**Background**

Plants that tighten bolts on a bench with a right-angle nutrunner need a machine to carry the tool all day, next to people and without a fence. We want a six-axis collaborative robot arm, supplied with this nutrunner mounted. It is a mid-priced product: cost matters, but not above accuracy and service.

**Goals**

- Payload 12 kg, tool and its holder included, at 1304 mm from the shoulder axis to the last wrist axis.
- Bear the nutrunner's 50 N m at any bolt.
- Base and shoulder at 100°/s or more, wrists at 180°/s.
- With the tool on, base and wrists turn 300° each way; the elbow folds 140° to either side.
- Repeat a position within ±0.05 mm.
- Arm alone under 38 kg, for two people to lift.
- The arm returns to its place on the table after removal. A joint can be replaced without matched parts.

**Constraints**

- 600 arms a year.
- Table: T-slots 120 mm apart, M8 nuts, standing room 260 mm across, cables aside. The arm must also fit pedestals with four M8 threads on a 170 mm circle.
- Supply: 48 V, 20 A from an existing cabinet; typically 500 W.
- Tool interface ISO 9409-1-50-4-M6, with 24 V, 2 A and signals on a 12-pin M12 socket.
- Nutrunner: 3.85 kg. Its clamping neck is 40 mm across and 33 mm long. The spindle axis is 156 mm ahead of the neck's rear end. Round the spindle is a 54 mm collar, 26 mm high, its top 28 mm below the tool's axis. The tool has its own 6.5 mm cable to a controller behind the table.
- IP54, 0 to 50 °C.
- On power loss the arm holds its load, and can be freed by hand. A stop removes torque through two independent channels (category 3).
- The arm must halt on contact with a person.

**Design reasoning**

**What the shoulder has to hold**

The shoulder sets the scale. At full stretch the payload alone asks 12 × 9.81 × 1.304 = 153 N m. I estimate another 130 N m for the links and joints beyond the shoulder, so about 285 N m. At the elbow the lever is 572 + 116.5 = 688.5 mm: 81 N m for the payload and some 45 for the forearm and wrists, about 126 N m. At wrist 1 the flange stands at most √(116.5² + 103²) = 156 mm from the axis, which makes 18 N m before any offset of the load.

The nutrunner adds a different load. With the spindle down, wrist 2's axis is vertical too, so that joint takes the full 50 N m.

**Links side by side**

I first consider upper arm and forearm in one plane. Folded 140°, they leave 40° between them, and tubes of about 55 mm radius would touch out to 55 / tan 20° = 151 mm from the elbow axis. Both links would have to be cut away there. I put them in parallel planes instead, 183 and 57.5 mm from the base axis. The slender parts then pass each other with 125.5 − 57.5 − 43 = 25 mm between them. The lengths are 615 and 572 mm, and wrist 2 adds 116.5.

**One joint in three sizes**

A planetary gearbox is cheaper, but one arc minute of backlash at the shoulder is 0.38 mm at 1304 mm, far outside ±0.05. I choose cup-type strain wave gears, each with a crossed roller bearing that takes all the tilting load, a frameless motor and a hollow output on one axis.

With a fifth lost in the gear, the motors give:

- base and shoulder, size 32: 3.3 × 120 × 0.8 = 317 N m against 281 rated (430 peak)
- elbow, size 25: 1.7 × 120 × 0.8 = 163 against 140 (200 peak)
- wrists, size 20: 0.7 × 100 × 0.8 = 56 against 50 (80 peak)

Motor speeds of 2400, 3000 and 3500 rpm give 120, 150 and 210°/s. Two sizes would mean fewer parts, but elbow joints at the wrists weigh about 2 kg more each and would put some 72 N m more on the shoulder. So I keep three.

Each joint has a spring-applied brake on the motor shaft. The shoulder's 4 N m holds 4 × 120 = 480 N m at the output. The housing's rear is cut at a slant, lowest away from the neck, so the brake's release lever lies open once the cap is off.

A magnetic ring on the motor shaft serves the drive. A 19-bit ring on the output tube reads the joint itself; one step is 0.016 mm at full reach.

**Holding links together without a rim**

Outside bolt flanges would stand out from the skin and catch sleeves. Instead, a lip slides over a spigot and radial screws clamp it under a soft band. On the large size, sixteen M4 screws at 4 N m pull 5 kN each. With a quarter spent on closing the fit and friction of 0.2, they hold 5000 × 0.75 × 0.2 × 16 × 0.0645 = 774 N m against the 430 peak. A dowel in an open slot clocks the lip, so any joint fits any link of its size.

The far ends of the long tubes have inner flanges instead: eight M5 at the elbow and six M4 at wrist 1, driven down the open tube.

**Castings, turned parts and mouldings**

Housings, tubes and elbow bend are A356-T6, gravity die cast round sand cores. A housing widens behind the mouth of its neck, so a steel core could not be drawn from there. Milling from solid would waste most of the block. The housings' barrels have walls of 4 to 5 mm, and faces to be machined get 1.5 mm of stock. At the upper arm's waist, 113 mm outside with a 4.5 mm wall, the full 430 N m gives 430 000 / 40 000 = 11 MPa. Stiffness and casting set that wall, not strength.

Foot, tool flange and motor parts are turned 6061, the output flanges 7075, the motor shafts 42CrMo4 with ground bearing seats. Caps are injection moulded PC-ABS, with a silicone ring over their screws. At each turning seam a nitrile band presses a PTFE strip against the moving rim; it keeps splashes out and costs a little drag.

**Power through the middle**

Cables outside the arm would snag, so the supply and data run from board to board through the output tubes, with bores of 20, 16 and 11 mm. Five AWG20 wires a pole share 20 A as far as the elbow, 4 A each. A 10 A fuse there guards the thinner wires to the wrists. Between a grommet and a tie the bundle twists a whole turn each way, an estimated 2300° a metre at the shoulder and 3150 at the wrists; its life is still to be tested.

Two stop wires run along. One alone feeds the gate drivers; the other alone feeds the brakes and the high-side pulses. Losing either takes the torque off without firmware. Contact is sensed from motor current and the two encoders, which saves six torque sensors and gives a coarser threshold.

The nutrunner's cable has to stay outside. It runs in a conduit through a guide on the upper arm, and a loop behind the table takes up the slack.

**Carrying the nutrunner**

The tool hangs 106 mm below the flange axis, so its handle runs back under the wrist with 84 − 43 = 41 mm between them. A clamp alone would have to stop the tool twisting on a 24 mm grip. I add a plate round the spindle collar, 141 mm ahead of the clamp's middle, and the 50 N m becomes a pair of forces of 50 / 0.141 = 355 N. Plate, gussets, clamp cap and reaction plate are milled 6061, since they are flat and come from plate with little waste.

**Putting it together**

The mounting plate is bolted to the T-slots first and stays there. The foot drops onto its two dowels and takes four M8 screws. Rotor, motor and output are built aside and meet in the housing; the motor goes in last, turned as its wave generator enters the gear. The arm is then built upward from the foot, and each cable section is threaded on the way. For service, cap, board, heat block, encoder rings and brake come off from the rear in that order.

**Against the brief**

- Payload and reach: the reach is 1303.5 mm, half a millimetre short: the forearm must grow to 572.5 mm, or the buyer agree. Moving 12 kg there is within the shoulder's peak, but a lasting hold needs about 285 N m against 281 rated, about 1 % too much. So the controller must close the shoulder's brake in such holds: it bears 480 N m, and the gear's 281 is a mean over turning, not a limit at rest. With that, the hold is met. The payload in motion isn't shown: the shoulder's mean over a cycle must stay within 281 N m, and the elbow's 126 of 140 leaves a tenth on estimated weights. Both must be worked out from weighed parts and the real cycle before release. Tool and bracket take 5.2 of the 12 kg.
- Nutrunner torque: met with the spindle down, at exactly wrist 2's rating. At other bolt angles the weight of tool and bracket can add to it: at wrist 1 at most 5.2 × 9.81 × 0.276 = 14 N m, taken as if all at the spindle. That makes 64 of the 80 N m peak and leaves 16 for the wrist's own weight, so it is met there too.
- Speed: met, 120°/s at base and shoulder against 100, and 210 at the wrists against 180. The joints can't all pull fully at once on 20 A, so the controller plans moves within it.
- Turning range: base, wrist 1 and wrist 2 reach 360° each way, wrist 1 only after the tool is moved aside. Wrist 3 is missed: the long tool meets another link at about −145° and +135°. With this tool it mostly tilts the spindle, so before release I ask the buyer whether that is enough; if not, the bracket must hold the tool across the flange and wholly ahead of it, with clearances and wrist loads worked out anew. The elbow is met, at about 156° on its worse side, once the tool is moved aside. There are no hard stops, so these limits rest on the controller.
- Repeatability: to be tested.
- Mass: 33.5 kg by my budget against 38, met.
- Return to the table and joint exchange: met, by dowels and clocked couplings.
- Table and pedestal: met, 230 mm across in the 260 allowed, with four M8 bolts 120 mm apart; the foot has four holes for M8 on 170 mm.
- Tool interface and 12-pin socket: met; the 24 V, 2 A supply is to be tested.
- Supply: 48 V and 20 A met by planning; 500 W typical to be tested.
- IP54 and 0 to 50 °C: to be tested.
- Power loss: met, with brakes at 1.4 times the rated torque or more and a hand release. Prop the load before using it.
- Two stop channels: built in, to be tested. Halt on contact: to be tested.
- Cost: not costed; castings, gears and motors must be priced for 600 arms a year before release.

One more weak spot: in whole wrist turns the nutrunner's cable may bend on about 16 mm at its plug, less than half the usual radius. Such turns are for setting up, not for every cycle. Whole turns of several joints at once would need an estimated 4 m of this cable, and it has 2.7. A loop that much longer would lie on the floor, so the controller must bar combined turns that would draw the cable taut. Before release the plug must get a guide that keeps the usual radius and clears the arm, and the cable be tried in whole turns of each joint. The model still has the present bracket, and lacks the plug's guide.

design.py (build123d, millimetres) builds the pieces and their assembly, and ends with product, the parts list, where each made piece names the folder of its shop programs. Part 1 of 3:

FILE: design.py
"""Six-axis collaborative arm (12 kg, 1304 mm) with a right-angle nutrunner on its flange."""

import math
from collections import defaultdict
from types import SimpleNamespace

from build123d import *


# ---------------------------------------------------------------- axes
PLATE_THICK = 12
SHOULDER_HEIGHT = 185
UPPER_ARM = 615
FOREARM = 572
WRIST_OFFSET = 174
FLANGE_REACH = 103
FOOT_TURN = 16
ARM_LEAN = -8
FOREARM_LEAN = 91
WRIST_LEAN = 1
WRIST_TURN = 15
FULL_RANGE = 360
ELBOW_RANGE = 168
# The nutrunner is long. Before a joint runs through its whole range, these moves, in turn, take tool and cable out of the arm's way.
# The controller still halts the elbow where the wrist meets the upper arm, and wrist 3 where the tool meets another link (-145 and 135 degrees).
TOOL_ASIDE = {
    "shoulder": {"elbow": -30},  # the plug passes the foot
    "elbow": {"wrist 3": 90, "wrist 2": -WRIST_TURN},  # the plug passes the base
    "wrist 1": {"wrist 2": 180 - WRIST_TURN, "wrist 3": 60, "elbow": 20},  # the handle passes the forearm, and the plug the elbow
    "wrist 3": {"wrist 2": 60, "wrist 1": 45},  # the plug passes the forearm
}

# ---------------------------------------------------------------- fits and fasteners
LEAD = 0.5  # lead-in chamfer
EDGE = 0.3  # chamfer on thin walls
SLIP = 0.02  # on the radius, off the shaft: slip fits
EASY = 0.01  # likewise: the couplings' spigots, and the pilots and pins of foot and bracket
CENTRED = 0.005  # likewise: the pilots that centre gear and motor
GROUND = 0.002  # likewise: the ground pilot that centres a flexspline on its race
BEARING_GRIP = 0.004  # on the radius: the middle of k5, for the journals of ball bearings
PEG_PLAY = 0.2
BOND = 0.03  # on the radius: bonded seats
PRESS = 0.025  # on the radius, onto the shaft
SOFT_GRIP = 0.3  # silicone plugs and the bands over fixed couplings, into what they seal
END_PLAY = 0.2  # at the end of a pilot, so that the faces beside it are clamped
STOCK = 1.5  # on cast faces that are machined
PITCH = {2: 0.4, 2.5: 0.45, 3: 0.5, 4: 0.7, 5: 0.8, 6: 1, 8: 1.25}
CLEAR = {2: 2.4, 2.5: 2.9, 3: 3.4, 4: 4.5, 5: 5.5, 6: 6.6, 8: 9}
HEAD = {2: 3.8, 2.5: 4.5, 3: 5.5, 4: 7, 5: 8.5, 6: 10, 8: 13}  # ISO 4762
KEY = {2: 1.5, 2.5: 2, 3: 2.5, 4: 3, 5: 4, 6: 5, 8: 6}
SINK = {2: 4.2, 2.5: 5, 3: 5.8, 4: 7.5, 5: 9.5, 6: 11, 8: 14}
DRILL_POINT = 118
NOTCH_R = 2.5  # corners of the screws' seats in a lip
CORD, GLAND = 1, 0.75  # O-rings, squeezed by a quarter at the end of a pilot


def tan(degrees):
    return math.tan(math.radians(degrees))


def polar(r, degrees, z=0):
    return (r * math.cos(math.radians(degrees)), r * math.sin(math.radians(degrees)), z)


def spaced(count, first=0):
    return [first + k * 360 / count for k in range(count)]


class Coupling(SimpleNamespace):
    """A lip over a spigot, under a band. Radial screws clamp it. A dowel in the spigot slides into an open slot of the lip and clocks it, so any joint fits any link of its size"""

    def __init__(self, **sizes):
        super().__init__(**sizes)
        self.seat_r = self.lip_r - self.screw - 0.2
        self.angles = spaced(self.count, 180 / self.count)
        self.dowel_tip_r = self.lip_r - LEAD - self.dowel[1]
        self.dowel_hole = self.bore_r - self.dowel_tip_r + LEAD
        self.slot_wide = self.dowel[0] + 2 * SLIP
        self.slot_floor = (self.gap - self.dowel[0]) / 2 - LEAD


# Degreased (friction 0.2), and with a quarter of their pull spent on closing the fit, the screws grip with 770, 430, 370 and 120 N m: 1.5 times the joints' peaks at least.
LARGE_SEAM = Coupling(lip_r=71.5, bore_r=64.5, gap=8, lip=11, spigot=12, collar=2.5, screw=4, length=10, count=16, dowel=(5, 12))
ELBOW_SEAM = Coupling(lip_r=54.5, bore_r=47.5, gap=8, lip=11, spigot=12, collar=2, screw=4, length=10, count=12, dowel=(5, 12))
FOREARM_SEAM = Coupling(lip_r=48.5, bore_r=41.5, gap=8, lip=11, spigot=12, collar=2, screw=4, length=10, count=12, dowel=(5, 12))
WRIST_SEAM = Coupling(lip_r=40, bore_r=35, gap=6, lip=8.5, spigot=9, collar=1.5, screw=3, length=8, count=8, dowel=(4, 10))
DOWEL_ANGLE = 180


class Flange(SimpleNamespace):
    """A tube's far end, on a pilot in the neck of the next joint. Its screws stand inside, on a circle that lets a 36 mm spindle go down the tube"""

    def __init__(self, **sizes):
        super().__init__(**sizes)
        d, length = self.screw
        self.angles = spaced(self.count, 180 / self.count)
        self.seat_r = self.screw_r + SINK[d] / 2 + 0.5
        self.floor = length - self.thick + 1
        self.thread = self.floor + 2 * PITCH[d]


ELBOW_FLANGE = Flange(pilot_r=48, bore_r=28, port_r=26, thick=11, screw=(5, 20), screw_r=34, count=8, dowel_r=42)
WRIST_FLANGE = Flange(pilot_r=35, bore_r=16, port_r=16, thick=9, screw=(4, 16), screw_r=21, count=6, dowel_r=29)
FLANGE_PILOT, FLANGE_DOWEL, FLANGE_DOWEL_DEEP = 4, (4, 10), 6.5

# The pins of the bus plugs, row by row. Ground and the CAN pair keep the two stop wires from the supply and from each other
ARM_BUS = ["+48V", "+48V", "+48V", "GND", "GND", "CANH", "TORQUE",
           "+48V", "+48V", "GND", "GND", "RELEASE", "CANL", "GND"]
WRIST_BUS = ["+48V", "+48V", "GND", "GND", "CANH", "TORQUE",
             "+48V", "+48V", "GND", "RELEASE", "CANL", "GND"]
NANO_FIT = SimpleNamespace(pitch=2.5, peg=1.7, back=3)
# Drive boards: radius, flat for the plugs, cable hole and its grommet's bore, standoff circle, encoder ring radii, the plugs and their places, the bridge's middle and its pad
ARM_BOARD = SimpleNamespace(r=56, flat=30, hole_r=11, grip_r=2.8, post_r=40, output_r=21, motor_r=30, heads=(18, 26.5), screw=3,
                            neck_bus=ARM_BUS, shaft_bus=ARM_BUS, motor_y=19, brake_y=-14.5, centre_mouth=24, motor_pegs=[], bridge=(-6.8, 26), pad=(41, 12))
ELBOW_BOARD = SimpleNamespace(r=46, flat=30, hole_r=9, grip_r=2, post_r=40, output_r=21, motor_r=30, heads=(18, 26.5), screw=3,
                              neck_bus=ARM_BUS, shaft_bus=WRIST_BUS, motor_y=19, brake_y=-14.5, centre_mouth=18, motor_pegs=[], bridge=(-6.8, 26), pad=(41, 12))
WRIST_BOARD = SimpleNamespace(r=34, flat=23.5, hole_r=5.5, grip_r=2, post_r=27.5, output_r=15, motor_r=23, heads=(12.5, 20), screw=2.5,
                              neck_bus=WRIST_BUS, shaft_bus=WRIST_BUS, motor_y=13.5, brake_y=-12.25, centre_mouth=17, motor_pegs=[-2.5, 2.5], bridge=(-6.3, 20.5), pad=(29, 8))
BOARD_THICK = 1.6
GROMMET_LIP = 0.8
READ_HEAD = (5, 5, 3.4)
READ_GAP = 0.6  # both rings are set to it by a gauge that stands on the end shield, and then locked
RING_HUB, RING_SET, HUB_SET = (2.5, 2.7), (2, 2.5), (2, 8)  # wall and height of the output ring's hub; set screws of both rings
READ_ANGLE = 240
SET_ANGLES = (135, 225)
BLOCK_SINK = {2.5: 5, 3: 6.5}  # M3: DIN 974
BLOCK_PITCH, BLOCK_LEDGE = 10, 2  # the heat block's screws, and the ledge that it puts under the bridge
PAD_THICK, PAD_SQUEEZE = 1.5, 0.3
LEVER = SimpleNamespace(angle=210, wide=8, thick=2, lift=5, tab=8, clear=4.5)  # of a brake's hand release, and how far it ends inside the joint's skin
SADDLE = SimpleNamespace(long=18, wide=6, ear=1.5, bridge=5, slot=(3, 1.1), pitch=13, screw=(2, 5), flat=1.2)  # the tie mount on a stator carrier
POST_ANGLES = spaced(3, 60)  # cap screws and board standoffs
BRAKE_ANGLES = spaced(3, 0)
COVER_ANGLES = spaced(2, 135)
TIE_ANGLES = spaced(4, 67.5)  # long screws that hold the motor on the gear
CAM_ANGLES = spaced(4, 45)
MOTOR_LEAD_ANGLE, BRAKE_LEAD_ANGLE = 22, -24
SEAL_WIDE, SEAL_HIGH = 4, 3.5
GEAR_PILOT = 3.5
CLOCK_REACH, CLOCK_PLAY = 3, 0.2  # the dowel that clocks bearing, housing, gear and motor: into the carrier, and in its holes
COLLAR_FLOOR = 4
RETAINER = SimpleNamespace(wide=6.2, pilot=1.5, screw=(2, 5), screw_out=3.3, sink=2.2, angles=spaced(4))  # measured from the bearing's skin
SPRING_ROOM = 0.7
FLAT_DEEP = 0.6
RING_THICK = 1.5
GASKET, GASKET_FREE = 1, 1.5  # closed-cell foam, squeezed by a third
TRIM_THICK = 1.6
BEAD_WIDE, BEAD_DEEP, BEAD_WALL = 1.6, 2, 1.3  # the groove all round a cap that grips its trim ring
CAP_DOME = 1
CAP_DRAFT = 0.6
STRIP_THICK = 1.5
HEEL, HEEL_FREE = 2, 2.5  # of a seam band: it presses the wear strip against the turning rim
RIM_GAP = 0.4
BAND_PROUD = 0.5  # a seam band is moulded small by its joint's band_grip; stretched on, its edges stand this far over the neck
TUBE_GROOVE = (2, 0.8)  # wide and deep, for the ring that keeps grease out of the motor shaft


class Size(SimpleNamespace):
    """One size of joint. Z runs from the output to the cap, X along the neck, and the origin is where the two cross."""

    def __init__(self, **sizes):
        super().__init__(**{"flange": None, "housing": f"{sizes['name']} housing", **sizes})
        c = self.coupling
        self.neck_r = self.r - 0.5
        self.rim = c.gap / 2 - self.seam
        self.lip_end = self.rim - c.gap + c.lip
        self.front = self.lip_end - c.spigot
        self.race = self.lip_end + c.collar
        self.web_front = self.race + self.roller[2]
        self.web_rear = self.web_front + self.web
        self.gear_front = self.web_front + self.cup
        self.gear_rear = self.gear_front + self.gear_wide
        self.gear_angles = spaced(c.count)
        self.clock_at = polar(self.gear_screw_r, 180 / c.count)[:2]
        self.clock_tip = self.gear_rear + CLOCK_REACH - self.clock[1]
        self.pin_angles = spaced(2, 180 / self.boss_count)
        self.pin_tip = self.web_front + self.boss - END_PLAY - self.pin[1]
        self.pin_hole = math.ceil(self.race - self.pin_tip + 0.5)
        self.nose = self.gear_rear - 2
        self.tube_groove = self.nose + 2
        self.recess = self.gear_rear + GEAR_PILOT + GLAND
        self.seal_r = self.front_bearing[1] / 2
        self.seal_front = self.gear_rear + 0.5
        self.front_seat = self.seal_front + SEAL_WIDE + 1
        self.floor = self.front_seat + 5
        self.boss_top = self.front_seat + self.front_bearing[2] + 1.5
        self.stack_front = self.floor + 0.5 + self.winding
        self.stack_rear = self.stack_front + self.stack
        self.cover_front = self.stack_rear + self.winding + 0.5
        self.carrier_rear = self.cover_front + self.pilot
        self.cover_rear = self.cover_front + self.cover
        self.rear_seat = self.cover_rear - 2 - self.rear_bearing[2]
        self.brake_rear = self.cover_rear + self.brake_thick
        self.brake_screw_r = self.brake_r - self.screw - 1
        self.brake_seat = self.cover_front + 0.5 + self.brake_screw
        self.hub_front = self.brake_rear + 0.7
        self.shaft_end = self.hub_front + 3.3
        self.tube_seat = self.brake_rear - self.tube_bearing[2]
        self.ring_seat = self.shaft_end + 0.5
        self.ring_face = self.ring_seat + RING_THICK
        self.tube_end = self.ring_face + RING_HUB[1]
        self.board_z = self.ring_face + READ_GAP + READ_HEAD[2]
        self.tube_r = self.tube_bearing[0] / 2
        self.cover_screw_r = (self.stator_r + self.carrier_r) / 2
        self.block_high = self.board_z - self.cover_rear - PAD_THICK + PAD_SQUEEZE
        self.saddle_z = (self.stack_rear + self.cover_front) / 2
        self.cap_edge = self.cap_top - CAP_DOME - self.bevel

    def parting(self, x):
        """Height of the slanted face between housing and cap."""
        return self.rear + x * tan(self.rear_slant)

    def cap_seats(self):
        """Where the cap's three pegs stand in the housing."""
        return [(x, y, round(self.parting(x) - 3, 1)) for x, y, _ in (polar(self.post_r, a) for a in POST_ANGLES)]


# The first two lines of each size are its skin. The other lines are its inside
LARGE = Size(
    name="Large", r=75, wall=5, seam=91, neck=92, blend=6, coupling=LARGE_SEAM, rear=49, rear_slant=23.5,
    cap_top=84, cap_slant=10, cap_face=59, bevel=9, cap_wall=2.5, post_r=69, cap_screw=3,
    roller=(26, 130, 22.5), roller_r=54, web=8, gear_size=32, ratio=120, gear_r=55, gear_wide=14, cup=28, cup_r=40.5, pilot_r=44, pilot=2, clock=(4, 50), tie=(3, 60),
    gear_screw=(5, 50), gear_screw_r=50, boss=5, boss_screw=(8, 40), boss_screw_r=20, boss_count=8, pin=(5, 35), pin_r=22.5, cam_screw=(4, 16), cam_screw_r=16.5,
    stator_r=55, rotor_r=34.5, stack=20, winding=6, carrier_r=61, cover=6, screw=3, lead_r=45, lead_hole=8,
    front_bearing=(40, 52, 7), rear_bearing=(40, 52, 7), tube_bearing=(25, 32, 4), cable_r=10,
    brake_r=36, brake_thick=17, brake_screw=16, block_wide=25, band_grip=1.2, board=ARM_BOARD, rated=281, peak=430, speed=120)
ELBOW = Size(
    name="Elbow", r=58, wall=4.5, seam=67, neck=72, blend=5, coupling=ELBOW_SEAM, flange=ELBOW_FLANGE, rear=38, rear_slant=23.5,
    cap_top=80, cap_slant=6, cap_face=45, bevel=8, cap_wall=2.2, post_r=52.5, cap_screw=3,
    roller=(21, 85, 18.5), roller_r=31.3, web=7, gear_size=25, ratio=120, gear_r=42.5, gear_wide=10, cup=24, cup_r=31.3, pilot_r=33, pilot=2, clock=(4, 40), tie=(3, 55),
    gear_screw=(4, 40), gear_screw_r=37.5, boss=5.5, boss_screw=(6, 35), boss_screw_r=16, boss_count=8, pin=(4, 30), pin_r=18.5, cam_screw=(3, 12), cam_screw_r=14,
    stator_r=42.5, rotor_r=26, stack=18, winding=5, carrier_r=48, cover=6, screw=3, lead_r=37, lead_hole=8,
    front_bearing=(35, 47, 7), rear_bearing=(35, 47, 7), tube_bearing=(20, 27, 4), cable_r=8,
    brake_r=33, brake_thick=12, brake_screw=12, block_wide=25, band_grip=1.1, board=ELBOW_BOARD, rated=140, peak=200, speed=150)
WRIST = Size(
    name="Wrist", r=43, wall=4, seam=58, neck=58.5, blend=10, coupling=WRIST_SEAM, rear=31.5, rear_slant=26.5,
    cap_top=67, cap_slant=6, cap_face=32, bevel=8, cap_wall=2, post_r=38.7, cap_screw=2,
    roller=(16, 70, 16.5), roller_r=25.1, web=6, gear_size=20, ratio=100, gear_r=35, gear_wide=7.5, cup=21.5, cup_r=25.1, pilot_r=27, pilot=1.5, clock=(3, 36), tie=(3, 40),
    gear_screw=(3, 35), gear_screw_r=31, boss=4.5, boss_screw=(5, 30), boss_screw_r=12.5, boss_count=6, pin=(3, 26), pin_r=14.5, cam_screw=(2.5, 8), cam_screw_r=10.25,
    stator_r=30, rotor_r=19, stack=14, winding=3.5, carrier_r=35, cover=4, screw=2.5, lead_r=27, lead_hole=5,
    front_bearing=(25, 37, 7), rear_bearing=(25, 32, 4), tube_bearing=(15, 21, 4), cable_r=5.5,
    brake_r=24, brake_thick=11, brake_screw=12, block_wide=15, band_grip=1, board=WRIST_BOARD, rated=50, peak=80, speed=210)
WRIST_1 = Size(**vars(WRIST) | dict(housing="Wrist 1 housing", neck=55.5, flange=WRIST_FLANGE))  # the same joint, with a neck that takes the forearm
ROLLER_THREAD = 8.5  # the tapped holes of the output bearings
SIZES = (LARGE, ELBOW, WRIST)

# ---------------------------------------------------------------- foot
PLATE_R = 115
# The plate is bolted down first, across T-slots 120 apart, and stays on the table; the arm comes and goes on its dowels
TABLE_PITCH = 120
TABLE_BOLT_R, TABLE_BOLT_ANGLES = TABLE_PITCH / math.sqrt(2), spaced(4, 45 - FOOT_TURN)
FOOT_R, FOOT_RIM = 100, 22
FOOT_FLARE = [(98.5, 27.5), (94, 32), (80.5, 47), (LARGE.r, 68)]
FOOT_TOP = SHOULDER_HEIGHT - LARGE.seam - LARGE_SEAM.gap / 2
FOOT_ROOM_R = 69
FOOT_BOLT_R, FOOT_BOLT_SEAT, FOOT_POCKET = 85, 19, 19
FOOT_BOLT_ANGLES = spaced(4, 45)
FOOT_DOWEL, FOOT_DOWEL_DEEP, FOOT_DOWEL_ANGLES = (8, 16), 10, (0, 180)  # a round hole and a slot
FOOT_SLOT, PLATE_DOWEL_DEEP = 2, 7
SOCKET_ANGLE, SOCKET_HEIGHT, SOCKET_SEAT, SOCKET_SPOT, SOCKET_THREAD = 90, 42, 76, 30, (20, 1.5)

# ---------------------------------------------------------------- long links, measured from the axis before them
ARM_PLANE = LARGE.neck + LARGE.seam
FOREARM_PLANE = WRIST_OFFSET - WRIST.neck - WRIST.seam
ARM_BAND = (LARGE.neck - LARGE_SEAM.gap / 2, 110)
ARM_SKIN = [(74.5, ARM_BAND[1]), (73.7, 116), (71.5, 121), (61.5, 149), (57.5, 185), (56.5, 235), (57, 285), (57.4, 315), (57.5, 345)]
ARM_WALL, ARM_TIES = 4.5, (ARM_SKIN[5], (ARM_SKIN[-1][0], 480))
ARM_TUBE = SimpleNamespace(root=LARGE_SEAM, band=ARM_BAND, skin=ARM_SKIN, wall=ARM_WALL, ties=ARM_TIES, tie_angle=90, tip=ELBOW_FLANGE, seam=UPPER_ARM - ELBOW.neck, marks=[])
BEND_R = 52
BEND_DEEP = ARM_PLANE - FOREARM_PLANE - ELBOW.seam - ELBOW_SEAM.gap / 2
BEND_PIVOT = 64
BEND_WALL = 4.5
FOREARM_BAND = (71, 95)
FOREARM_SKIN = [(BEND_R, FOREARM_BAND[1]), (51.2, 102), (49, 109), (44.5, 127), (WRIST.r, 148)]
FOREARM_WALL, FOREARM_TIES = 3.5, ((WRIST.r, 160), (WRIST.r, 460))
FOREARM_TUBE = SimpleNamespace(root=FOREARM_SEAM, band=FOREARM_BAND, skin=FOREARM_SKIN, wall=FOREARM_WALL, ties=FOREARM_TIES, tie_angle=-90, tip=WRIST_FLANGE, seam=FOREARM - WRIST_1.neck, marks=[180])
MARK, MARK_OFF = (4, 0.6), 3.5  # the index dimple beside a tube's band
SPIGOT_WALL, LINK_COVE = 9, 6
TIE_MOUNT = (12, 10, 3.5)
FOOT_TIE_ANGLE = 150

# ---------------------------------------------------------------- tool end: Z points out of the flange, whose face is at 0
ISO_PILOT, ISO_RECESS, ISO_CIRCLE, ISO_PIN, ISO_DEEP = 63, 31.5, 50, 6, 6.5  # ISO 9409-1-50-4-M6
ISO_ANGLES, ISO_THREAD, ISO_PIN_DEEP = spaced(4, 45), (6, 9.5), 7
TOOL_SHOULDER = WRIST.seam + WRIST_SEAM.gap / 2 - FLANGE_REACH
TOOL_FLOOR = -15
TOOL_PORT_Z, TOOL_PORT_SEAT, TOOL_PORT_SPOT, TOOL_PORT_THREAD = -32, 40.5, 16, (12, 1)
BUTTON_ANGLE, TOOL_SOCKET_ANGLE = 0, -90
SPANNER_HOLE, SPANNER_Z, SPANNER_ANGLES = (3, 3), -16, spaced(4, 5)
TOOL_FLAT = SimpleNamespace(angle=140, z=-29, long=18, deep=0.8)
# The board's screws stand between the flange's own threads, at uneven angles that also key the board
TOOL_BOARD = SimpleNamespace(r=32, post_r=28, screw=2.5, thread=4.5, lift=3, angles=(105, 245, 345), mouth=(-17, -7), tie=(0, -11))
PAD, PAD_AT = (22, 10, 3.5), (7, -21)  # under the 24 V converter
TOOL_BUS = [None if net in ("TORQUE", "RELEASE") else net for net in WRIST_BUS]
TOOL_NETS = ["+24V_TOOL", "+24V_TOOL", "GND", "GND", "RS485_A", "RS485_B", "DO0", "DI0", "DI1", "AI", "AO", "DO1"]
BUTTON_NETS = ["BUTTON", "GND", "LAMP", "GND"]

# ---------------------------------------------------------------- bracket and nutrunner: X points out of the flange, Z up
BRACKET_HALF, BRACKET_BACK, BRACKET_FRONT = 45, -6, 18
TOOL_DROP, CLAMP_R, CLAMP_GAP, CLAMP_SCREW_Y = 106, 20, 1, 30
CLAMP_X, CLAMP_SEAT, CLAMP_THREAD = (BRACKET_BACK + BRACKET_FRONT) / 2, -TOOL_DROP - 8.5, (6, 13)
BRACKET_SINK, GUSSET_SINK, SHELF_SINK, GUSSET_THREAD = 6, 8, 5, (5, 11)
SHELF_TOP, SHELF_THICK, SHELF_NOSE = -136, 8, 31
CLAMP_BOTTOM = SHELF_TOP + 0.5
GUSSET_THICK, GUSSET_REACH = 12, 76
GUSSET = [(BRACKET_FRONT, -46), (34, -46), (GUSSET_REACH, -88), (GUSSET_REACH, SHELF_TOP), (36, SHELF_TOP), (36, -84), (BRACKET_FRONT, -84)]
GUSSET_COVE = 14
GUSSET_Y = BRACKET_HALF - GUSSET_THICK / 2
GUSSET_SCREW_Z, SHELF_SCREW_X = (-55, -72), (45, 67)
SPINDLE_X, SPINDLE_R = 147, 27
SHELF_BORE_R = SPINDLE_R + SLIP
SHELF_CLEAR = 5.8  # ISO 273 coarse, so that the plate finds its place on the nutrunner's head
HOLDER_TOP, HOLDER_FLOAT, HOLDER_HEX = -270, 25, 9  # the socket's holder slides on the spindle, against a spring of its own
HOLDER_STOP, HOLDER_HEAD = HOLDER_TOP - HOLDER_FLOAT, (5.8, 3)  # it hangs on the spindle's head
SOCKET_R, SOCKET_TOP, SOCKET_END = 11.5, -398, -428
SOCKET_HEX, SOCKET_LEAD = 13.2, 1.5  # ISO 691, for 13 across flats
HANDLE_END, PLUG_X, PLUG_END, SLEEVE_R = -328, -420, -473, 10
HANDLE_SEAMS, HANDLE_SEAM = (-211, -160), 0.8
PLUG_SCREW = (PLUG_X + 4, -18, 6 - TOOL_DROP)
MOUTH_WAY, MOUTH_LONG = (-0.4, -0.3, -0.87), 20  # the sleeve's end, which takes the conduit
CABLE_D, CONDUIT_BORE, CONDUIT_D = 6.5, 8.5, 12.2
CABLE_FREE = 2700  # from the tool's plug to under the table's edge
CABLE_LOOP = [[140, 55, 160], [100, -10, 175], [60, -75, 230], [20, -85, 280], [-25, -10, 325], [-60, 90, 350]]
TABLE_EDGE = 300
CABLE_RESERVE = [[-115, 290, 310], [-140, 350, 200], [-150, 370, 0], [-150, 370, -600], [-180, 365, -705], [-275, 350, -750],
                 [-370, 335, -705], [-400, 330, -600], [-400, 330, -120]]  # it hangs behind the table
CABLE_END = [-400, 330, -20]
STRAP_AT, STRAP_TILT, STRAP_WIDE, STRAP_THICK = 159, -8, 9, 1.5
GUIDE_X, GUIDE_Z = -75, 151
GUIDE_BORE_R, GUIDE_MOUTH_R, GUIDE_R, GUIDE_LONG = 8, 10.5, 12, 20


# ================================================================ sketches and features that many pieces use
def section(points):
    """A closed outline of (radius, height) on XZ. A point marked "arc" lies on an arc between its neighbours."""
    with BuildSketch(Plane.XZ) as sketch:
        with BuildLine():
            for before, here, after in zip(points, points[1:] + points[:1], points[2:] + points[:2]):
                if here[-1] == "arc":
                    ThreePointArc(before, here[:2], after)
                elif before[-1] != "arc":
                    Line(before, here)
        make_face()
    return sketch.sketch


def chamfered(points):
    """Breaks each corner that is given as (radius, height, chamfer)."""
    out = []
    for before, here, after in zip(points[-1:] + points, points, points[1:] + points[:1]):
        if len(here) == 2 or here[2] == "arc":
            out.append(here)
        else:
            for other in (before, after):
                share = here[2] / math.dist(here[:2], other[:2])
                out.append((here[0] + (other[0] - here[0]) * share, here[1] + (other[1] - here[1]) * share))
    return out


def arcs(points, inset=0):
    """A chain of arcs through an odd number of points."""
    return [(r - inset, z, "arc") if k % 2 else (r - inset, z) for k, (r, z) in enumerate(points)]


def ring(inner, outer, low, high):
    return [(inner, low), (outer, low), (outer, high), (inner, high)]


def turned(points):
    with BuildPart() as part:
        revolve(section(points), Axis.Z)
    return part.part


def drill_depth(d, deep):
    return round(deep + 2 * PITCH[d], 1)


def blind_hole(d, deep):
    """A drilled hole from z = 0 down."""
    return turned([(0, 0), (d / 2, 0), (d / 2, -deep), (0, -deep - d / 2 / tan(DRILL_POINT / 2))])


def reamer_drill(d):
    return round(d - 0.2, 1)


def reamed_hole(d, deep):
    """A reamed hole from z = 0 down, with the drilled hole under it."""
    core = reamer_drill(d) / 2
    return turned([(0, 0), (d / 2, 0), (d / 2, -deep), (core, -deep), (core, -deep - 1), (0, -deep - 1 - core / tan(DRILL_POINT / 2))])


def tapped_hole(d, deep):
    """A blind thread from z = 0 down, with the drilled hole under it."""
    core, drilled = (d - PITCH[d]) / 2, drill_depth(d, deep)
    return turned([(0, 0), (d / 2, 0), (d / 2, -deep), (core, -deep), (core, -drilled), (0, -drilled - core / tan(DRILL_POINT / 2))])


def thread_depth(d, engaged):
    return round(engaged + 1.5 * PITCH[d] + 0.2, 1)


def on_circle(r, angles, z=0):
    return [Pos(*polar(r, a, z)) for a in angles]


def radial(r, angles, z):
    """Places whose Z points away from the axis."""
    return [Rot(0, 0, a) * Pos(r, 0, z) * Rot(0, 90, 0) for a in angles]


FLIP = Rot(180, 0, 0)
NECK = Plane((0, 0, 0), x_dir=(0, 0, -1), z_dir=(1, 0, 0)).location  # Z along a housing's neck


def lip_holes(c, shoulder):
    """Holes round a coupling's lip, each in a flat seat, and the dowel's slot, all open toward the lip's end. The shoulder's Z points to that end."""
    with BuildPart() as seat:
        with BuildSketch(Plane.XY.offset(seat_floor(c))):
            with Locations((c.seat_r, 0)):
                RectangleRounded(4 * NOTCH_R, HEAD[c.screw] + 2 * NOTCH_R - 1, NOTCH_R, align=(Align.MIN, Align.CENTER))
        extrude(amount=c.lip)
        with Locations(*radial(c.seat_r, [0], c.gap / 2)):
            Cylinder(CLEAR[c.screw] / 2, c.seat_r - c.bore_r + 1, align=(Align.CENTER, Align.CENTER, Align.MAX))
    with BuildPart() as slot:
        with Locations((c.bore_r - 1, 0, c.slot_floor)):
            Box(c.lip_r - c.bore_r + 2, c.slot_wide, c.lip, align=(Align.MIN, Align.CENTER, Align.MIN))
    return [shoulder * Rot(0, 0, angle) * seat.part for angle in c.angles] + [shoulder * Rot(0, 0, DOWEL_ANGLE) * slot.part]


def dowel_seat(r, z):
    return radial(r, [DOWEL_ANGLE], z)[0]


def spigot_dowel_hole(c, z):
    return dowel_seat(c.bore_r, z) * blind_hole(c.dowel[0], c.dowel_hole)


def seat_floor(c):
    return (c.gap - SINK[c.screw]) / 2


def spigot_thread(c):
    return thread_depth(c.screw, c.length - c.seat_r + c.bore_r)


def slanted(shape, degrees):
    """Raises the top of a round body toward the neck; its wall stays upright."""
    return shape.transform_geometry(Matrix([[1, 0, 0, 0], [0, 1, 0, 0], [tan(degrees), 0, 1, 0], [0, 0, 0, 1]]))


def parting_plane(j, lift=0):
    return Plane((0, 0, j.rear), x_dir=(1, 0, tan(j.rear_slant)), z_dir=(-tan(j.rear_slant), 0, 1)).offset(lift)


# ================================================================ housings
def neck_end(j):
    return j.neck if j.flange else j.neck - j.coupling.gap / 2 + j.coupling.lip


def neck_shoulder(j):
    return NECK * Pos(0, 0, j.neck - j.coupling.gap / 2)


def housing_skin(j, extra=0):
    """The barrel and its neck, blended; extra lengthens the three ends."""
    with BuildPart() as skin:
        with Locations(Pos(0, 0, j.rim - extra) * Rot(0, 0, 180)):
            Cylinder(j.r, 3.2 * j.r, align=(Align.CENTER, Align.CENTER, Align.MIN))
        with Locations(NECK):
            Cylinder(j.neck_r, neck_end(j) + extra, align=(Align.CENTER, Align.CENTER, Align.MIN))
        fillet([e for e in skin.edges() if e.geom_type not in (GeomType.LINE, GeomType.CIRCLE)], j.blend)
        split(bisect_by=parting_plane(j, extra), keep=Keep.BOTTOM)
    return skin.part


def neck_port_r(j):
    return j.flange.port_r if j.flange else j.coupling.bore_r - STOCK


def neck_floor(j):
    """The face in a neck that a tube's flange is screwed to."""
    return NECK * Pos(0, 0, j.neck - FLANGE_PILOT)


def neck_mouth(j, extra):
    """Where the core leaves the neck."""
    if not j.flange:
        return [(neck_port_r(j), neck_end(j) + extra)]
    r, floor = j.flange.pilot_r - STOCK, j.neck - FLANGE_PILOT + STOCK
    return [(neck_port_r(j), floor), (r, floor), (r, j.neck + extra)]


def housing_room(j, extra=1):
    """The cored inside: two rooms, the web between them, the neck, and bosses for the cap's screws"""
    r, bore, low, high = j.r - j.wall, j.pilot_r - STOCK, j.web_front - 3, j.web_rear + 1
    inner = neck_end(j) - (FLANGE_PILOT + j.flange.floor if j.flange else j.coupling.spigot + 1)
    chamber = j.neck_r - j.wall - 0.5
    with BuildPart() as neck:
        add(NECK * turned([(0, 0), (chamber, 0), (chamber, inner - 4), (chamber - 3, inner), (neck_port_r(j), inner), *neck_mouth(j, extra), (0, neck_end(j) + extra)]))
        if j.flange:
            split(bisect_by=Plane.XY.offset(high + 4.5), keep=Keep.TOP)
        else:
            with Locations(Pos(0, 0, high + 3) * Rot(0, 0, 180)):
                Cylinder(j.r - 0.3, j.r, align=(Align.CENTER, Align.CENTER, Align.MAX), mode=Mode.SUBTRACT)
    with BuildPart() as room:
        with BuildSketch(Plane.XZ.rotated((0, 0, 180))) as outline:
            top = j.parting(j.r) + extra
            Polygon((0, j.rim - extra), (r, j.rim - extra), (r, low), (bore, low), (bore, high), (r, high), (r, top), (0, top), align=None)
            fillet([v for v in outline.vertices() if v.X > r - 1 and low - 1 < v.Y < high + 1], 2.5)
        revolve(axis=Axis.Z)
        add(neck.part)
        boss = j.post_r - max(j.carrier_r + 0.6, j.post_r - 4.5)
        for angle, (x, y, z) in zip(POST_ANGLES, j.cap_seats()):
            with BuildSketch(Plane.XY.offset(z - 4.5 * j.cap_screw)):
                with Locations(Pos(x, y) * Rot(0, 0, angle) * Pos(boss, 0)):
                    SlotCenterToCenter(2 * boss, 2 * boss)
            extrude(amount=2 * j.r, mode=Mode.SUBTRACT)
    return room.part


def housing_bore(j):
    """What is turned from the output end: the rim, the bearing's seat and the web's bore."""
    rim_r, seat_r = j.coupling.lip_r + 0.5, j.roller[1] / 2
    return chamfered([(j.r, j.rim), (rim_r, j.rim, EDGE), (rim_r, j.race + 1), (j.r - j.wall - 1, j.race + 1)])[1:], [
        (seat_r + 1, j.web_front - 3.5), (seat_r, j.web_front - 2.5), (seat_r, j.web_front), (j.pilot_r, j.web_front), (j.pilot_r, j.web_rear + 2)]


def neck_bore(j):
    """What is turned inside the neck."""
    r, deep = (j.flange.pilot_r, FLANGE_PILOT) if j.flange else (j.coupling.bore_r, j.coupling.spigot + 2)
    return [(r + LEAD, neck_end(j)), (r, neck_end(j) - LEAD), (r, neck_end(j) - deep), (neck_port_r(j) - 1, neck_end(j) - deep)]


def to_axis(points):
    return [(0, points[0][1]), *points, (0, points[-1][1])]


def peg_r(j):
    return CLEAR[j.cap_screw] / 2 + 1


def make_housing(j):
    c, f = j.coupling, j.flange
    with BuildPart() as housing:
        add(housing_skin(j))
        add(housing_room(j), mode=Mode.SUBTRACT)
        for bore in housing_bore(j):
            revolve(section(to_axis(bore)), Axis.Z, mode=Mode.SUBTRACT)
        revolve(section(ring(0, j.gear_r + 0.5, j.web_rear, j.web_rear + 2)), Axis.Z, mode=Mode.SUBTRACT)
        with Locations(*on_circle(j.gear_screw_r, j.gear_angles, j.web_rear)):
            Hole(CLEAR[j.gear_screw[0]] / 2, j.web)
        with Locations((*j.clock_at, j.web_rear)):
            Hole((j.clock[0] + CLOCK_PLAY) / 2, j.web)
        add(NECK * turned(to_axis(neck_bore(j))), mode=Mode.SUBTRACT)
        if f:
            with Locations(*[neck_floor(j) * p for p in on_circle(f.screw_r, f.angles)]):
                add(tapped_hole(f.screw[0], f.thread), mode=Mode.SUBTRACT)
            add(neck_floor(j) * Pos(f.dowel_r, 0) * reamed_hole(FLANGE_DOWEL[0], FLANGE_DOWEL_DEEP), mode=Mode.SUBTRACT)
        else:
            add(NECK * turned(ring(c.lip_r, j.r + 1, j.neck - c.gap / 2, neck_end(j))), mode=Mode.SUBTRACT)
            add(lip_holes(c, neck_shoulder(j)), mode=Mode.SUBTRACT)
        with Locations(*j.cap_seats()):
            Cylinder(peg_r(j) + PEG_PLAY, 8, align=(Align.CENTER, Align.CENTER, Align.MIN), mode=Mode.SUBTRACT)
            add(tapped_hole(j.cap_screw, thread_depth(j.cap_screw, 2 * j.cap_screw)), mode=Mode.SUBTRACT)
    return housing.part


# ================================================================ caps and bands
def cap_floor(j):
    """From the peg's end to the screw's head."""
    return {2: 10, 3: 12}[j.cap_screw] - 2 * j.cap_screw


def skirt_r(j, z):
    return j.r - (z - j.rear) * tan(CAP_DRAFT)


def trim_outline(j):
    crown = ((j.cap_face + j.r - 1.5) / 2 + 0.3, j.cap_edge + j.bevel / 2 + 0.4, "arc")
    return [(j.cap_face + 0.1, j.cap_top - CAP_DOME - TRIM_THICK), (j.r - 1, j.cap_edge - TRIM_THICK), (j.r - 1.5, j.cap_edge), crown, (j.cap_face, j.cap_top - CAP_DOME)]


def trim_seat(j, r):
    """Height of the cone that the trim ring lies on."""
    (r0, z0), (r1, z1) = trim_outline(j)[:2]
    return z0 + (z1 - z0) * (r - r0) / (r1 - r0)


def bead(j, grip=0):
    """The groove through a cap's screw wells, or with grip the bead that is pushed into it"""
    inner, outer, floor = j.post_r - (BEAD_WIDE + grip) / 2, j.post_r + (BEAD_WIDE + grip) / 2, trim_seat(j, j.post_r) - BEAD_DEEP + grip
    return [(inner, trim_seat(j, inner)), (inner, floor), (outer, floor), (outer, trim_seat(j, outer))]


def well_r(j, height):
    return SINK[j.cap_screw] / 2 + (height - cap_floor(j)) * tan(CAP_DRAFT)


def cap_skin(j):
    inner, outer, _, _, top = trim_outline(j)
    knee = j.cap_edge - TRIM_THICK - 3
    return slanted(turned([(0, -20), (skirt_r(j, -20), -20), (skirt_r(j, knee), knee), (j.r - 0.5, knee + 1.5, "arc"), outer, *bead(j)[::-1], inner, top, (j.cap_face / 2, j.cap_top - CAP_DOME / 4, "arc"), (0, j.cap_top)]), j.cap_slant)


def cap_room(j):
    """The inside of a cap, less its three screw posts"""
    w, knee, rib = j.cap_wall, bead(j)[1][1] - BEAD_WALL, bead(j)[1][0] - BEAD_WALL
    roof = j.cap_top - w
    with BuildPart() as room:
        add(slanted(turned([(0, -25), (skirt_r(j, -25) - w, -25), (skirt_r(j, knee) - w, knee), (rib, knee), (rib - 0.5, trim_seat(j, rib) - w), (j.cap_face - 1, roof - CAP_DOME - TRIM_THICK),
                            (j.cap_face - w - 2, roof - CAP_DOME + 0.2), (j.cap_face / 2, roof - CAP_DOME / 4, "arc"), (0, roof)]), j.cap_slant))
        with Locations(*j.cap_seats()):
            post = SINK[j.cap_screw] / 2 + 1.1
            Cone(post, post + 80 * tan(CAP_DRAFT), 80, align=(Align.CENTER, Align.CENTER, Align.MIN), mode=Mode.SUBTRACT)
    return room.part


def cap_pegs(j):
    peg = turned([(0, 0), (peg_r(j) - 0.05, 0), (peg_r(j) + 0.05, cap_floor(j)), (0, cap_floor(j))])
    return [Pos(*seat) * peg for seat in j.cap_seats()]


def cap_wells(j):
    hole, floor = CLEAR[j.cap_screw] / 2, cap_floor(j)
    well = turned([(0, 0), (hole - 0.1, 0), (hole, floor), (well_r(j, floor), floor), (well_r(j, 80), 80), (0, 80)])
    return [Pos(*seat) * well for seat in j.cap_seats()]


def make_cap(j):
    with BuildPart() as cap:
        add(cap_skin(j))
        add(cap_room(j), mode=Mode.SUBTRACT)
        split(bisect_by=parting_plane(j, GASKET), keep=Keep.TOP)
        add(cap_pegs(j))
        add(cap_wells(j), mode=Mode.SUBTRACT)
    return cap.part


def trim_plugs(j):
    """Three plugs that grip in the cap's screw wells"""
    (r0, z0), (r1, z1) = trim_outline(j)[:2]
    with BuildPart() as plugs:
        for x, y, z in j.cap_seats():
            top = trim_seat(j, j.post_r) + x * tan(j.cap_slant)
            with Locations((x, y, top)):
                Cylinder(well_r(j, top - z) + SOFT_GRIP, 10)
        add(slanted(turned([(r0, z0 + TRIM_THICK / 2), (r1, z1 + TRIM_THICK / 2), (r1, z0 + 20), (r0, z0 + 20)]), j.cap_slant), mode=Mode.SUBTRACT)
    return plugs.part


def make_trim_ring(j):
    """The soft bevel of a cap, which hides and seals its screws."""
    inner, *rest = trim_outline(j)
    with BuildPart() as trim:
        add(slanted(turned([inner, *bead(j, SOFT_GRIP), *rest]), j.cap_slant))
        add(trim_plugs(j))
    return trim.part


def gasket_outline(j):
    """The cap's gasket in the flat"""
    stretch = math.hypot(1, tan(j.rear_slant))
    with BuildSketch() as outline:
        Ellipse((j.r - 0.3) * stretch, j.r - 0.3)
        Ellipse((j.r - j.wall) * stretch, j.r - j.wall, mode=Mode.SUBTRACT)
        with Locations(*[(x * stretch, y) for x, y, _ in j.cap_seats()]):
            Ellipse((peg_r(j) + 0.3) * stretch, peg_r(j) + 0.2, mode=Mode.SUBTRACT)
    return outline.sketch


def make_cap_gasket(j):
    with BuildPart() as gasket:
        extrude(gasket_outline(j), GASKET_FREE)
    return gasket.part


def seam_band_outline(j):
    """As moulded. Its lip stretches it by 1.7 to 2.6 %, of which a joint at 70 C takes back 0.7 %."""
    low, high, bore = -j.coupling.gap / 2, j.coupling.gap / 2 - RIM_GAP, j.coupling.lip_r - j.band_grip
    edge = j.neck_r + BAND_PROUD - j.band_grip
    return [(bore, low), (edge, low), (edge + 0.3, (low + high) / 2, "arc"), (edge, high), (bore + STRIP_THICK, high), (bore + STRIP_THICK, low + HEEL_FREE), (bore, low + HEEL_FREE)]


def make_seam_band(j):
    with BuildPart() as band:
        revolve(section(seam_band_outline(j)), Axis.Z)
    return band.part


def wide_band_outline(c, r, span, crown=0.4):
    low, high, bore = span[0] - SOFT_GRIP, span[1] + SOFT_GRIP, c.lip_r - SOFT_GRIP
    return [(bore, low), (r, low), (r + crown, sum(span) / 2, "arc"), (r, high), (bore, high)]


def make_upper_arm_band():
    with BuildPart() as band:
        revolve(section(wide_band_outline(LARGE_SEAM, LARGE.neck_r, ARM_BAND)), Axis.Z)
    return band.part


def make_forearm_band():
    with BuildPart() as band:
        revolve(section(wide_band_outline(FOREARM_SEAM, BEND_R, FOREARM_BAND)), Axis.Z)
    return band.part


# ================================================================ made pieces inside a joint
def flange_outline(j):
    c, seat = j.coupling, j.roller[0] / 2
    return chamfered([(c.bore_r - EASY, j.front, LEAD), (c.bore_r - EASY, j.lip_end), (c.lip_r, j.lip_end), (c.lip_r, j.race, EDGE), (seat, j.race, EDGE), (seat, j.front + 2, EDGE), (seat + 1.2, j.front + 2), (seat + 1.2, j.front)])


def make_output_flange(j):
    c = j.coupling
    with BuildPart() as flange:
        revolve(section(flange_outline(j)), Axis.Z)
        with Locations(*on_circle(j.boss_screw_r, spaced(j.boss_count), j.race)):
            Hole(j.boss_screw[0] / 2)
        with Locations(*on_circle(j.pin_r, j.pin_angles, j.race)):
            add(blind_hole(j.pin[0], j.pin_hole), mode=Mode.SUBTRACT)
        add(spigot_dowel_hole(c, -j.seam), mode=Mode.SUBTRACT)
        with Locations(*radial(c.bore_r, c.angles, -j.seam)):
            add(tapped_hole(c.screw, spigot_thread(c)), mode=Mode.SUBTRACT)
    return flange.part


def tube_seats(j):
    """The tube's two seats, ground in one set-up: radius, from, to. The first is pressed into the flange; the second is the pilot of race and flexspline."""
    seat = j.roller[0] / 2
    return (seat + PRESS, j.front + 2, j.race - 1), (seat - GROUND, j.race - 0.5, j.web_front + j.boss - 1)


def tube_outline(j, stock=0):
    """Pressed into the flange, it centres the race and the flexspline, and takes the output's angle to the rear."""
    seat, boss = j.roller[0] / 2, j.web_front + j.boss
    return chamfered([(seat + 1, j.front), (seat + 1, j.front + 2), *((r + stock, z) for r, *ends in tube_seats(j) for z in ends), (j.tube_r - SLIP, boss),
                      (j.tube_r - SLIP, j.ring_seat - 3), (j.tube_r - 0.5 - EASY, j.ring_seat - 1), (j.tube_r - 0.5 - EASY, j.tube_end, EDGE), (j.cable_r, j.tube_end, LEAD), (j.cable_r, j.front, 1.5)])


def make_cable_tube(j):
    wide, deep = TUBE_GROOVE
    with BuildPart() as tube:
        revolve(section(tube_outline(j)), Axis.Z)
        revolve(section(ring(j.tube_r - deep, j.tube_r, j.tube_groove, j.tube_groove + wide)), Axis.Z, mode=Mode.SUBTRACT)
    return tube.part


def has_collar(j):
    """Where the motor is wider than the gear, a collar of the adapter ring takes its screws."""
    return j.carrier_r > j.gear_r


def tie_thread(j):
    return thread_depth(j.tie[0], j.tie[1] - j.cover_rear + j.gear_rear)


def spacer_outline(j):
    bore, nose, recess = j.cup_r + 0.6, j.web_front + GLAND, j.gear_front - GEAR_PILOT - GLAND
    low, high = j.gear_front - COLLAR_FLOOR, j.gear_rear - END_PLAY
    collar = [(j.gear_r, low), (j.carrier_r, low, EDGE), (j.carrier_r, high, EDGE), (j.gear_r + 0.3, high, EDGE), (j.gear_r + 0.3, j.gear_front)]
    return chamfered([(j.pilot_r - CENTRED, nose, EDGE), (j.pilot_r - CENTRED, j.web_rear), (j.gear_r, j.web_rear, EDGE), *(collar if has_collar(j) else [(j.gear_r, j.gear_front, EDGE)]),
                      (j.pilot_r, j.gear_front, EDGE), (j.pilot_r, recess), (bore, recess), (bore, nose)])


def make_adapter_ring(j):
    with BuildPart() as spacer:
        revolve(section(spacer_outline(j)), Axis.Z)
        with Locations(*on_circle(j.gear_screw_r, j.gear_angles, j.gear_front)):
            Hole(CLEAR[j.gear_screw[0]] / 2)
        with Locations((*j.clock_at, j.gear_front)):
            Hole(j.clock[0] / 2)
        if has_collar(j):
            with Locations(*on_circle(j.cover_screw_r, TIE_ANGLES, j.gear_rear - END_PLAY)):
                add(tapped_hole(j.tie[0], tie_thread(j)), mode=Mode.SUBTRACT)
    return spacer.part


def carrier_outline(j):
    """The front bearing goes in from the gear's side, up to a shoulder."""
    seat, step, stop = j.seal_r, j.seal_r + RETAINER.pilot, j.front_seat + j.front_bearing[2]
    return chamfered([(j.carrier_r, j.gear_rear, EDGE), (j.carrier_r, j.carrier_rear, EDGE), (j.stator_r + BOND, j.carrier_rear, EDGE), (j.stator_r + BOND, j.stack_front), (j.stator_r - 1, j.stack_front), (j.stator_r - 1, j.boss_top),
                      (seat - 1.5, j.boss_top), (seat - 1.5, stop), (seat, stop), (seat, j.front_seat + END_PLAY, EDGE), (step, j.front_seat + END_PLAY), (step, j.recess), (j.pilot_r, j.recess), (j.pilot_r, j.gear_rear, EDGE)])


def winding_trough(j):
    return j.rotor_r + 1, j.stator_r - 1, j.floor, j.boss_top


def head_pocket(j):
    """Room in the carrier for the head of a gear screw: across and deep."""
    return HEAD[j.gear_screw[0]] + 0.7, j.gear_screw[0] + 0.5


def retainer_screws(j, z):
    return [p * FLIP for p in on_circle(j.seal_r + RETAINER.screw_out, RETAINER.angles, z)]


def retainer_thread(j):
    return thread_depth(RETAINER.screw[0], j.seal_front + RETAINER.sink + RETAINER.screw[1] - j.recess)


def retainer_outline(j):
    rim, pilot, back, floor = j.seal_r + RETAINER.wide, j.seal_r + RETAINER.pilot - SLIP, j.recess - END_PLAY, j.seal_front + SEAL_WIDE
    return chamfered([(rim, j.seal_front, EDGE), (rim, back), (pilot, back), (pilot, j.front_seat, EDGE), (j.seal_r - 1.5, j.front_seat), (j.seal_r - 1.5, floor), (j.seal_r, floor), (j.seal_r, j.seal_front, EDGE)])


def make_bearing_retainer(j):
    """Clamps the front bearing's outer ring against the gear's thrust, and carries the lip seal."""
    d = RETAINER.screw[0]
    with BuildPart() as retainer:
        revolve(section(retainer_outline(j)), Axis.Z)
        with Locations(*retainer_screws(j, j.seal_front)):
            CounterBoreHole(CLEAR[d] / 2, SINK[d] / 2, RETAINER.sink)
    return retainer.part


def cover_screw(j):
    return {2.5: 8, 3: 12}[j.screw]


def cover_thread(j):
    return thread_depth(j.screw, cover_screw(j) - j.cover_rear + j.carrier_rear)


def has_saddle(j):
    """Where the next joint turns on this one's neck, its bus is tied to the motor."""
    return j is not ELBOW


def saddle_seat(j):
    return radial(j.carrier_r - SADDLE.flat, [0], j.saddle_z)[0]


def saddle_screws(z):
    return [Pos(0, side * SADDLE.pitch / 2, z) for side in (1, -1)]


def flat_front(j):
    return j.saddle_z - SADDLE.wide / 2 - 1

def make_stator_carrier(j):
    across, deep = head_pocket(j)
    with BuildPart() as carrier:
        revolve(section(carrier_outline(j)), Axis.Z)
        revolve(section(ring(*winding_trough(j))), Axis.Z, mode=Mode.SUBTRACT)
        with Locations(*[p * FLIP for p in on_circle(j.gear_screw_r, j.gear_angles, j.gear_rear)]):
            Hole(across / 2, deep)
        with Locations(Pos(*j.clock_at, j.gear_rear) * FLIP):
            add(blind_hole(j.clock[0] + CLOCK_PLAY, CLOCK_REACH + 0.5), mode=Mode.SUBTRACT)
        with Locations(*retainer_screws(j, j.recess)):
            add(tapped_hole(RETAINER.screw[0], retainer_thread(j)), mode=Mode.SUBTRACT)
        with Locations(*on_circle(j.cover_screw_r, TIE_ANGLES, j.carrier_rear)):
            Hole(CLEAR[j.tie[0]] / 2)
        with Locations(*on_circle(j.cover_screw_r, COVER_ANGLES, j.carrier_rear)):
            add(tapped_hole(j.screw, cover_thread(j)), mode=Mode.SUBTRACT)
        if has_saddle(j):
            with Locations((j.carrier_r - SADDLE.flat, 0, flat_front(j))):
                Box(2 * SADDLE.flat, j.carrier_r, j.carrier_rear - flat_front(j), align=(Align.MIN, Align.CENTER, Align.MIN), mode=Mode.SUBTRACT)
            with Locations(*[saddle_seat(j) * p for p in saddle_screws(0)]):
                Hole(SADDLE.screw[0] / 2, j.carrier_r - j.stator_r + 1)
    return carrier.part


def shield_outline(j):
    seat, floor, spigot = j.rear_bearing[1] / 2, j.rear_seat + j.rear_bearing[2] + SPRING_ROOM, j.stator_r + BOND - CENTRED
    return chamfered([(seat + 2.5, j.rear_seat, EDGE), (seat + 2.5, j.cover_front), (spigot, j.cover_front, EDGE), (spigot, j.carrier_rear), (j.carrier_r, j.carrier_rear), (j.carrier_r, j.cover_rear, EDGE),
                      (seat - 1.5, j.cover_rear), (seat - 1.5, floor), (seat, floor), (seat, j.rear_seat, EDGE)])


def make_end_shield(j):
    """Closes the motor, and carries its rear bearing, the brake and the drive board."""
    with BuildPart() as shield:
        revolve(section(shield_outline(j)), Axis.Z)
        with Locations(*on_circle(j.cover_screw_r, COVER_ANGLES, j.cover_rear)):
            Hole(CLEAR[j.screw] / 2)
        with Locations(*on_circle(j.cover_screw_r, TIE_ANGLES, j.cover_rear)):
            Hole(CLEAR[j.tie[0]] / 2)
        with Locations(*on_circle(j.brake_screw_r, BRAKE_ANGLES, j.cover_rear), *on_circle(j.board.post_r, POST_ANGLES, j.cover_rear), *block_screws(j, j.cover_rear)):
            Hole(j.screw / 2)
        with Locations(polar(j.lead_r, MOTOR_LEAD_ANGLE, j.cover_rear)):
            Hole(j.lead_hole / 2)
    return shield.part


def block_lines(j):
    """Along Y: the tip of the heat block's ledge, the face of its foot beside the brake, and its back."""
    tip = j.board.bridge[1] - j.board.pad[1] / 2
    return tip, j.brake_r + 0.5, tip + j.block_wide


def block_screws(j, z):
    return [Pos(side * BLOCK_PITCH / 2, block_lines(j)[1] + BLOCK_SINK[j.screw] / 2 + 0.8, z) for side in (1, -1)]


def block_sink(j):
    return j.cover_rear + j.block_high - j.brake_seat


def make_heat_block(j):
    """Takes the bridge's heat to the end shield. Its ledge reaches in over the encoder, under all six transistors."""
    (tip, foot, back), top, long = block_lines(j), j.block_high, j.board.pad[0]
    with BuildPart() as block:
        with BuildSketch(Plane.YZ.offset(j.board.bridge[0])):
            Polygon((foot, 0), (back, 0), (back, top), (tip, top), (tip, top - BLOCK_LEDGE), (foot, top - BLOCK_LEDGE), align=None)
        extrude(amount=long / 2, both=True)
        with Locations(*block_screws(j, top)):
            CounterBoreHole(CLEAR[j.screw] / 2, BLOCK_SINK[j.screw] / 2, block_sink(j))
    return block.part


def inner_ring_r(bearing):
    return bearing[0] / 2 + 0.16 * (bearing[1] - bearing[0])


def magnet_seat_r(j):
    return j.front_bearing[0] / 2 + 1


def journals(j):
    """The motor shaft's two ground seats: radius, from, to. The first also centres the wave generator."""
    return (j.front_bearing[0] / 2 + BEARING_GRIP, j.nose, j.front_seat + j.front_bearing[2]), (j.rear_bearing[0] / 2 + BEARING_GRIP, j.rear_seat, j.rear_seat + j.rear_bearing[2])


def stub_r(j):
    """The shaft's ground rear end, which the bearing passes, and which centres the brake's disc and the encoder's hub."""
    return j.rear_bearing[0] / 2 - EASY


def shaft_outline(j, stock=0):
    (front, _, collar), (rear, _, end) = journals(j)
    seat, steady, solid = magnet_seat_r(j) - BOND, j.tube_bearing[1] / 2 + SLIP, j.nose + 3 * j.cam_screw[0]
    return chamfered([(front + stock, j.nose, EDGE + stock), (front + stock, collar), (front + 1.8, collar), (front + 1.8, j.stack_front), (seat, j.stack_front), (seat, j.rear_seat, EDGE),
                      (rear + stock, j.rear_seat), (rear + stock, end), (stub_r(j) + stock, end + LEAD), (stub_r(j) + stock, j.shaft_end, EDGE + stock),
                      (steady, j.shaft_end, EDGE), (steady, j.tube_seat), (steady - 0.8, j.tube_seat), (steady - 0.8, solid), (j.tube_r + 0.5, solid), (j.tube_r + 0.5, j.nose, EDGE)])


def cam_seat(j):
    """Where the heads of the wave generator's screws bear."""
    return j.nose + 1.6 * j.cam_screw[0] - j.cam_screw[1]


def cam_thread(j):
    return thread_depth(j.cam_screw[0], 1.6 * j.cam_screw[0])


def make_motor_shaft(j):
    rear = j.rear_bearing[0] / 2
    with BuildPart() as shaft:
        revolve(section(shaft_outline(j)), Axis.Z)
        with Locations(*[p * FLIP for p in on_circle(j.cam_screw_r, CAM_ANGLES, j.nose)]):
            add(tapped_hole(j.cam_screw[0], cam_thread(j)), mode=Mode.SUBTRACT)
        with Locations((0, 0, j.cover_rear)), PolarLocations(rear - FLAT_DEEP, 2):  # two flats drive the brake's disc, which floats on them
            Box(2, 2 * rear, 30, align=(Align.MIN, Align.CENTER, Align.MIN), mode=Mode.SUBTRACT)
    return shaft.part


def hub_outline(j):
    bore, b = j.rear_bearing[0] / 2, j.board
    return chamfered([(b.motor_r, j.hub_front, EDGE), (b.motor_r, j.ring_seat), (b.output_r + 2 - BOND, j.ring_seat), (b.output_r + 2 - BOND, j.ring_face - 0.3, EDGE), (b.output_r + 0.6, j.ring_face - 0.3),
                      (b.output_r + 0.6, j.shaft_end), (bore, j.shaft_end), (bore, j.hub_front, EDGE)])


def hub_screws(j, r):
    return radial(r, SET_ANGLES, (j.hub_front + j.shaft_end) / 2)


def ring_screws(j):
    return radial(j.tube_r - 0.5 + RING_HUB[0], SET_ANGLES, j.ring_face + RING_SET[0] / 2 + 0.1)


def make_encoder_hub(j):
    """Carries the motor's encoder ring. Two set screws hold it, so that it comes off for the brake."""
    with BuildPart() as hub:
        revolve(section(hub_outline(j)), Axis.Z)
        with Locations(*hub_screws(j, j.board.motor_r)):
            Hole(HUB_SET[0] / 2, j.board.motor_r - j.rear_bearing[0] / 2 + 1)
    return hub.part


def plug_pegs(nets):
    """The pegs of a two-row socket stand in line with its first and last pins."""
    half = NANO_FIT.pitch * (len(nets) / 2 - 1) / 2
    return -half, half


def make_drive_board(b):
    with BuildPart() as board:
        with BuildSketch():
            Circle(b.r)
            split(bisect_by=Plane.YZ.offset(b.flat), keep=Keep.BOTTOM)
            Circle(b.hole_r, mode=Mode.SUBTRACT)
            with Locations(*on_circle(b.post_r, POST_ANGLES)):
                Circle(b.screw / 2 + 0.1, mode=Mode.SUBTRACT)
            with Locations(*[(b.flat - NANO_FIT.back, y) for y in (*plug_pegs(b.neck_bus), *(b.motor_y + y for y in b.motor_pegs))]):
                Circle(NANO_FIT.peg / 2, mode=Mode.SUBTRACT)
            with Locations(*[(x, -b.centre_mouth - NANO_FIT.back) for x in plug_pegs(b.shaft_bus)]):
                Circle(NANO_FIT.peg / 2, mode=Mode.SUBTRACT)
        extrude(amount=BOARD_THICK)
    return board.part


# ================================================================ bought pieces inside a joint
def make_roller_outer_ring(j):
    """Where the rollers run outside the gear's screws, a flange of the ring reaches in to take these."""
    r, flange = j.roller[1] / 2, j.web_front - (ROLLER_THREAD if j.roller_r > j.cup_r else 1)
    with BuildPart() as outer:
        revolve(section(chamfered([(j.roller_r, j.race + 0.5), (r, j.race + 0.5, LEAD), (r, j.web_front, LEAD), (j.cup_r + 0.8, j.web_front), (j.cup_r + 0.8, flange), (j.roller_r, flange)])), Axis.Z)
        with Locations(*on_circle(j.gear_screw_r, j.gear_angles, j.web_front)):
            Hole(j.gear_screw[0] / 2, ROLLER_THREAD)
        with Locations((*j.clock_at, j.web_front)):
            Hole((j.clock[0] + CLOCK_PLAY) / 2, j.web_front - j.clock_tip + 0.5)
    return outer.part


def make_roller_inner_ring(j):
    with BuildPart() as inner:
        revolve(section(ring(j.roller[0] / 2, j.roller_r - 0.05, j.race, j.web_front)), Axis.Z)
        if j.roller_r > j.cup_r:
            revolve(section(ring(cup_boss_r(j), j.roller_r, j.web_front - ROLLER_THREAD - 0.5, j.web_front)), Axis.Z, mode=Mode.SUBTRACT)
        with Locations(*on_circle(j.boss_screw_r, spaced(j.boss_count), j.web_front)):
            Hole(CLEAR[j.boss_screw[0]] / 2)
        with Locations(*on_circle(j.pin_r, j.pin_angles, j.web_front)):
            Hole(j.pin[0] / 2)
    return inner.part


def cup_boss_r(j):
    return j.boss_screw_r + HEAD[j.boss_screw[0]] / 2 + 0.5


def make_flexspline(j):
    boss_r, z = cup_boss_r(j), j.web_front
    with BuildPart() as cup:
        revolve(section([(j.roller[0] / 2, z), (boss_r, z), (boss_r, z + 1.5), (j.cup_r, z + 1.5), (j.cup_r, j.gear_rear), (j.cup_r - 0.5, j.gear_rear), (j.cup_r - 0.5, z + 2), (boss_r, z + 2), (boss_r, z + j.boss), (j.roller[0] / 2, z + j.boss)]), Axis.Z)
        with Locations(*on_circle(j.boss_screw_r, spaced(j.boss_count), z + j.boss)):
            Hole(CLEAR[j.boss_screw[0]] / 2)
        with Locations(*on_circle(j.pin_r, j.pin_angles, z + j.boss)):
            Hole(j.pin[0] / 2)
    return cup.part


def make_circular_spline(j):
    low, high, pilot = j.gear_front - GEAR_PILOT, j.gear_rear + GEAR_PILOT, j.pilot_r - CENTRED
    with BuildPart() as spline:
        revolve(section(ring(j.cup_r + 0.05, j.gear_r, j.gear_front, j.gear_rear)), Axis.Z)
        revolve(section(chamfered([(j.cup_r + 0.5, low), (pilot, low, EDGE), (pilot, high, EDGE), (j.cup_r + 0.5, high)])), Axis.Z)
        with Locations(*on_circle(j.gear_screw_r, j.gear_angles, j.gear_rear)):
            Hole(CLEAR[j.gear_screw[0]] / 2)
        with Locations((*j.clock_at, j.gear_rear)):
            Hole((j.clock[0] + CLOCK_PLAY) / 2)
        if not has_collar(j):
            with Locations(*on_circle(j.cover_screw_r, TIE_ANGLES, j.gear_rear)):
                Hole(j.tie[0] / 2)
    return spline.part
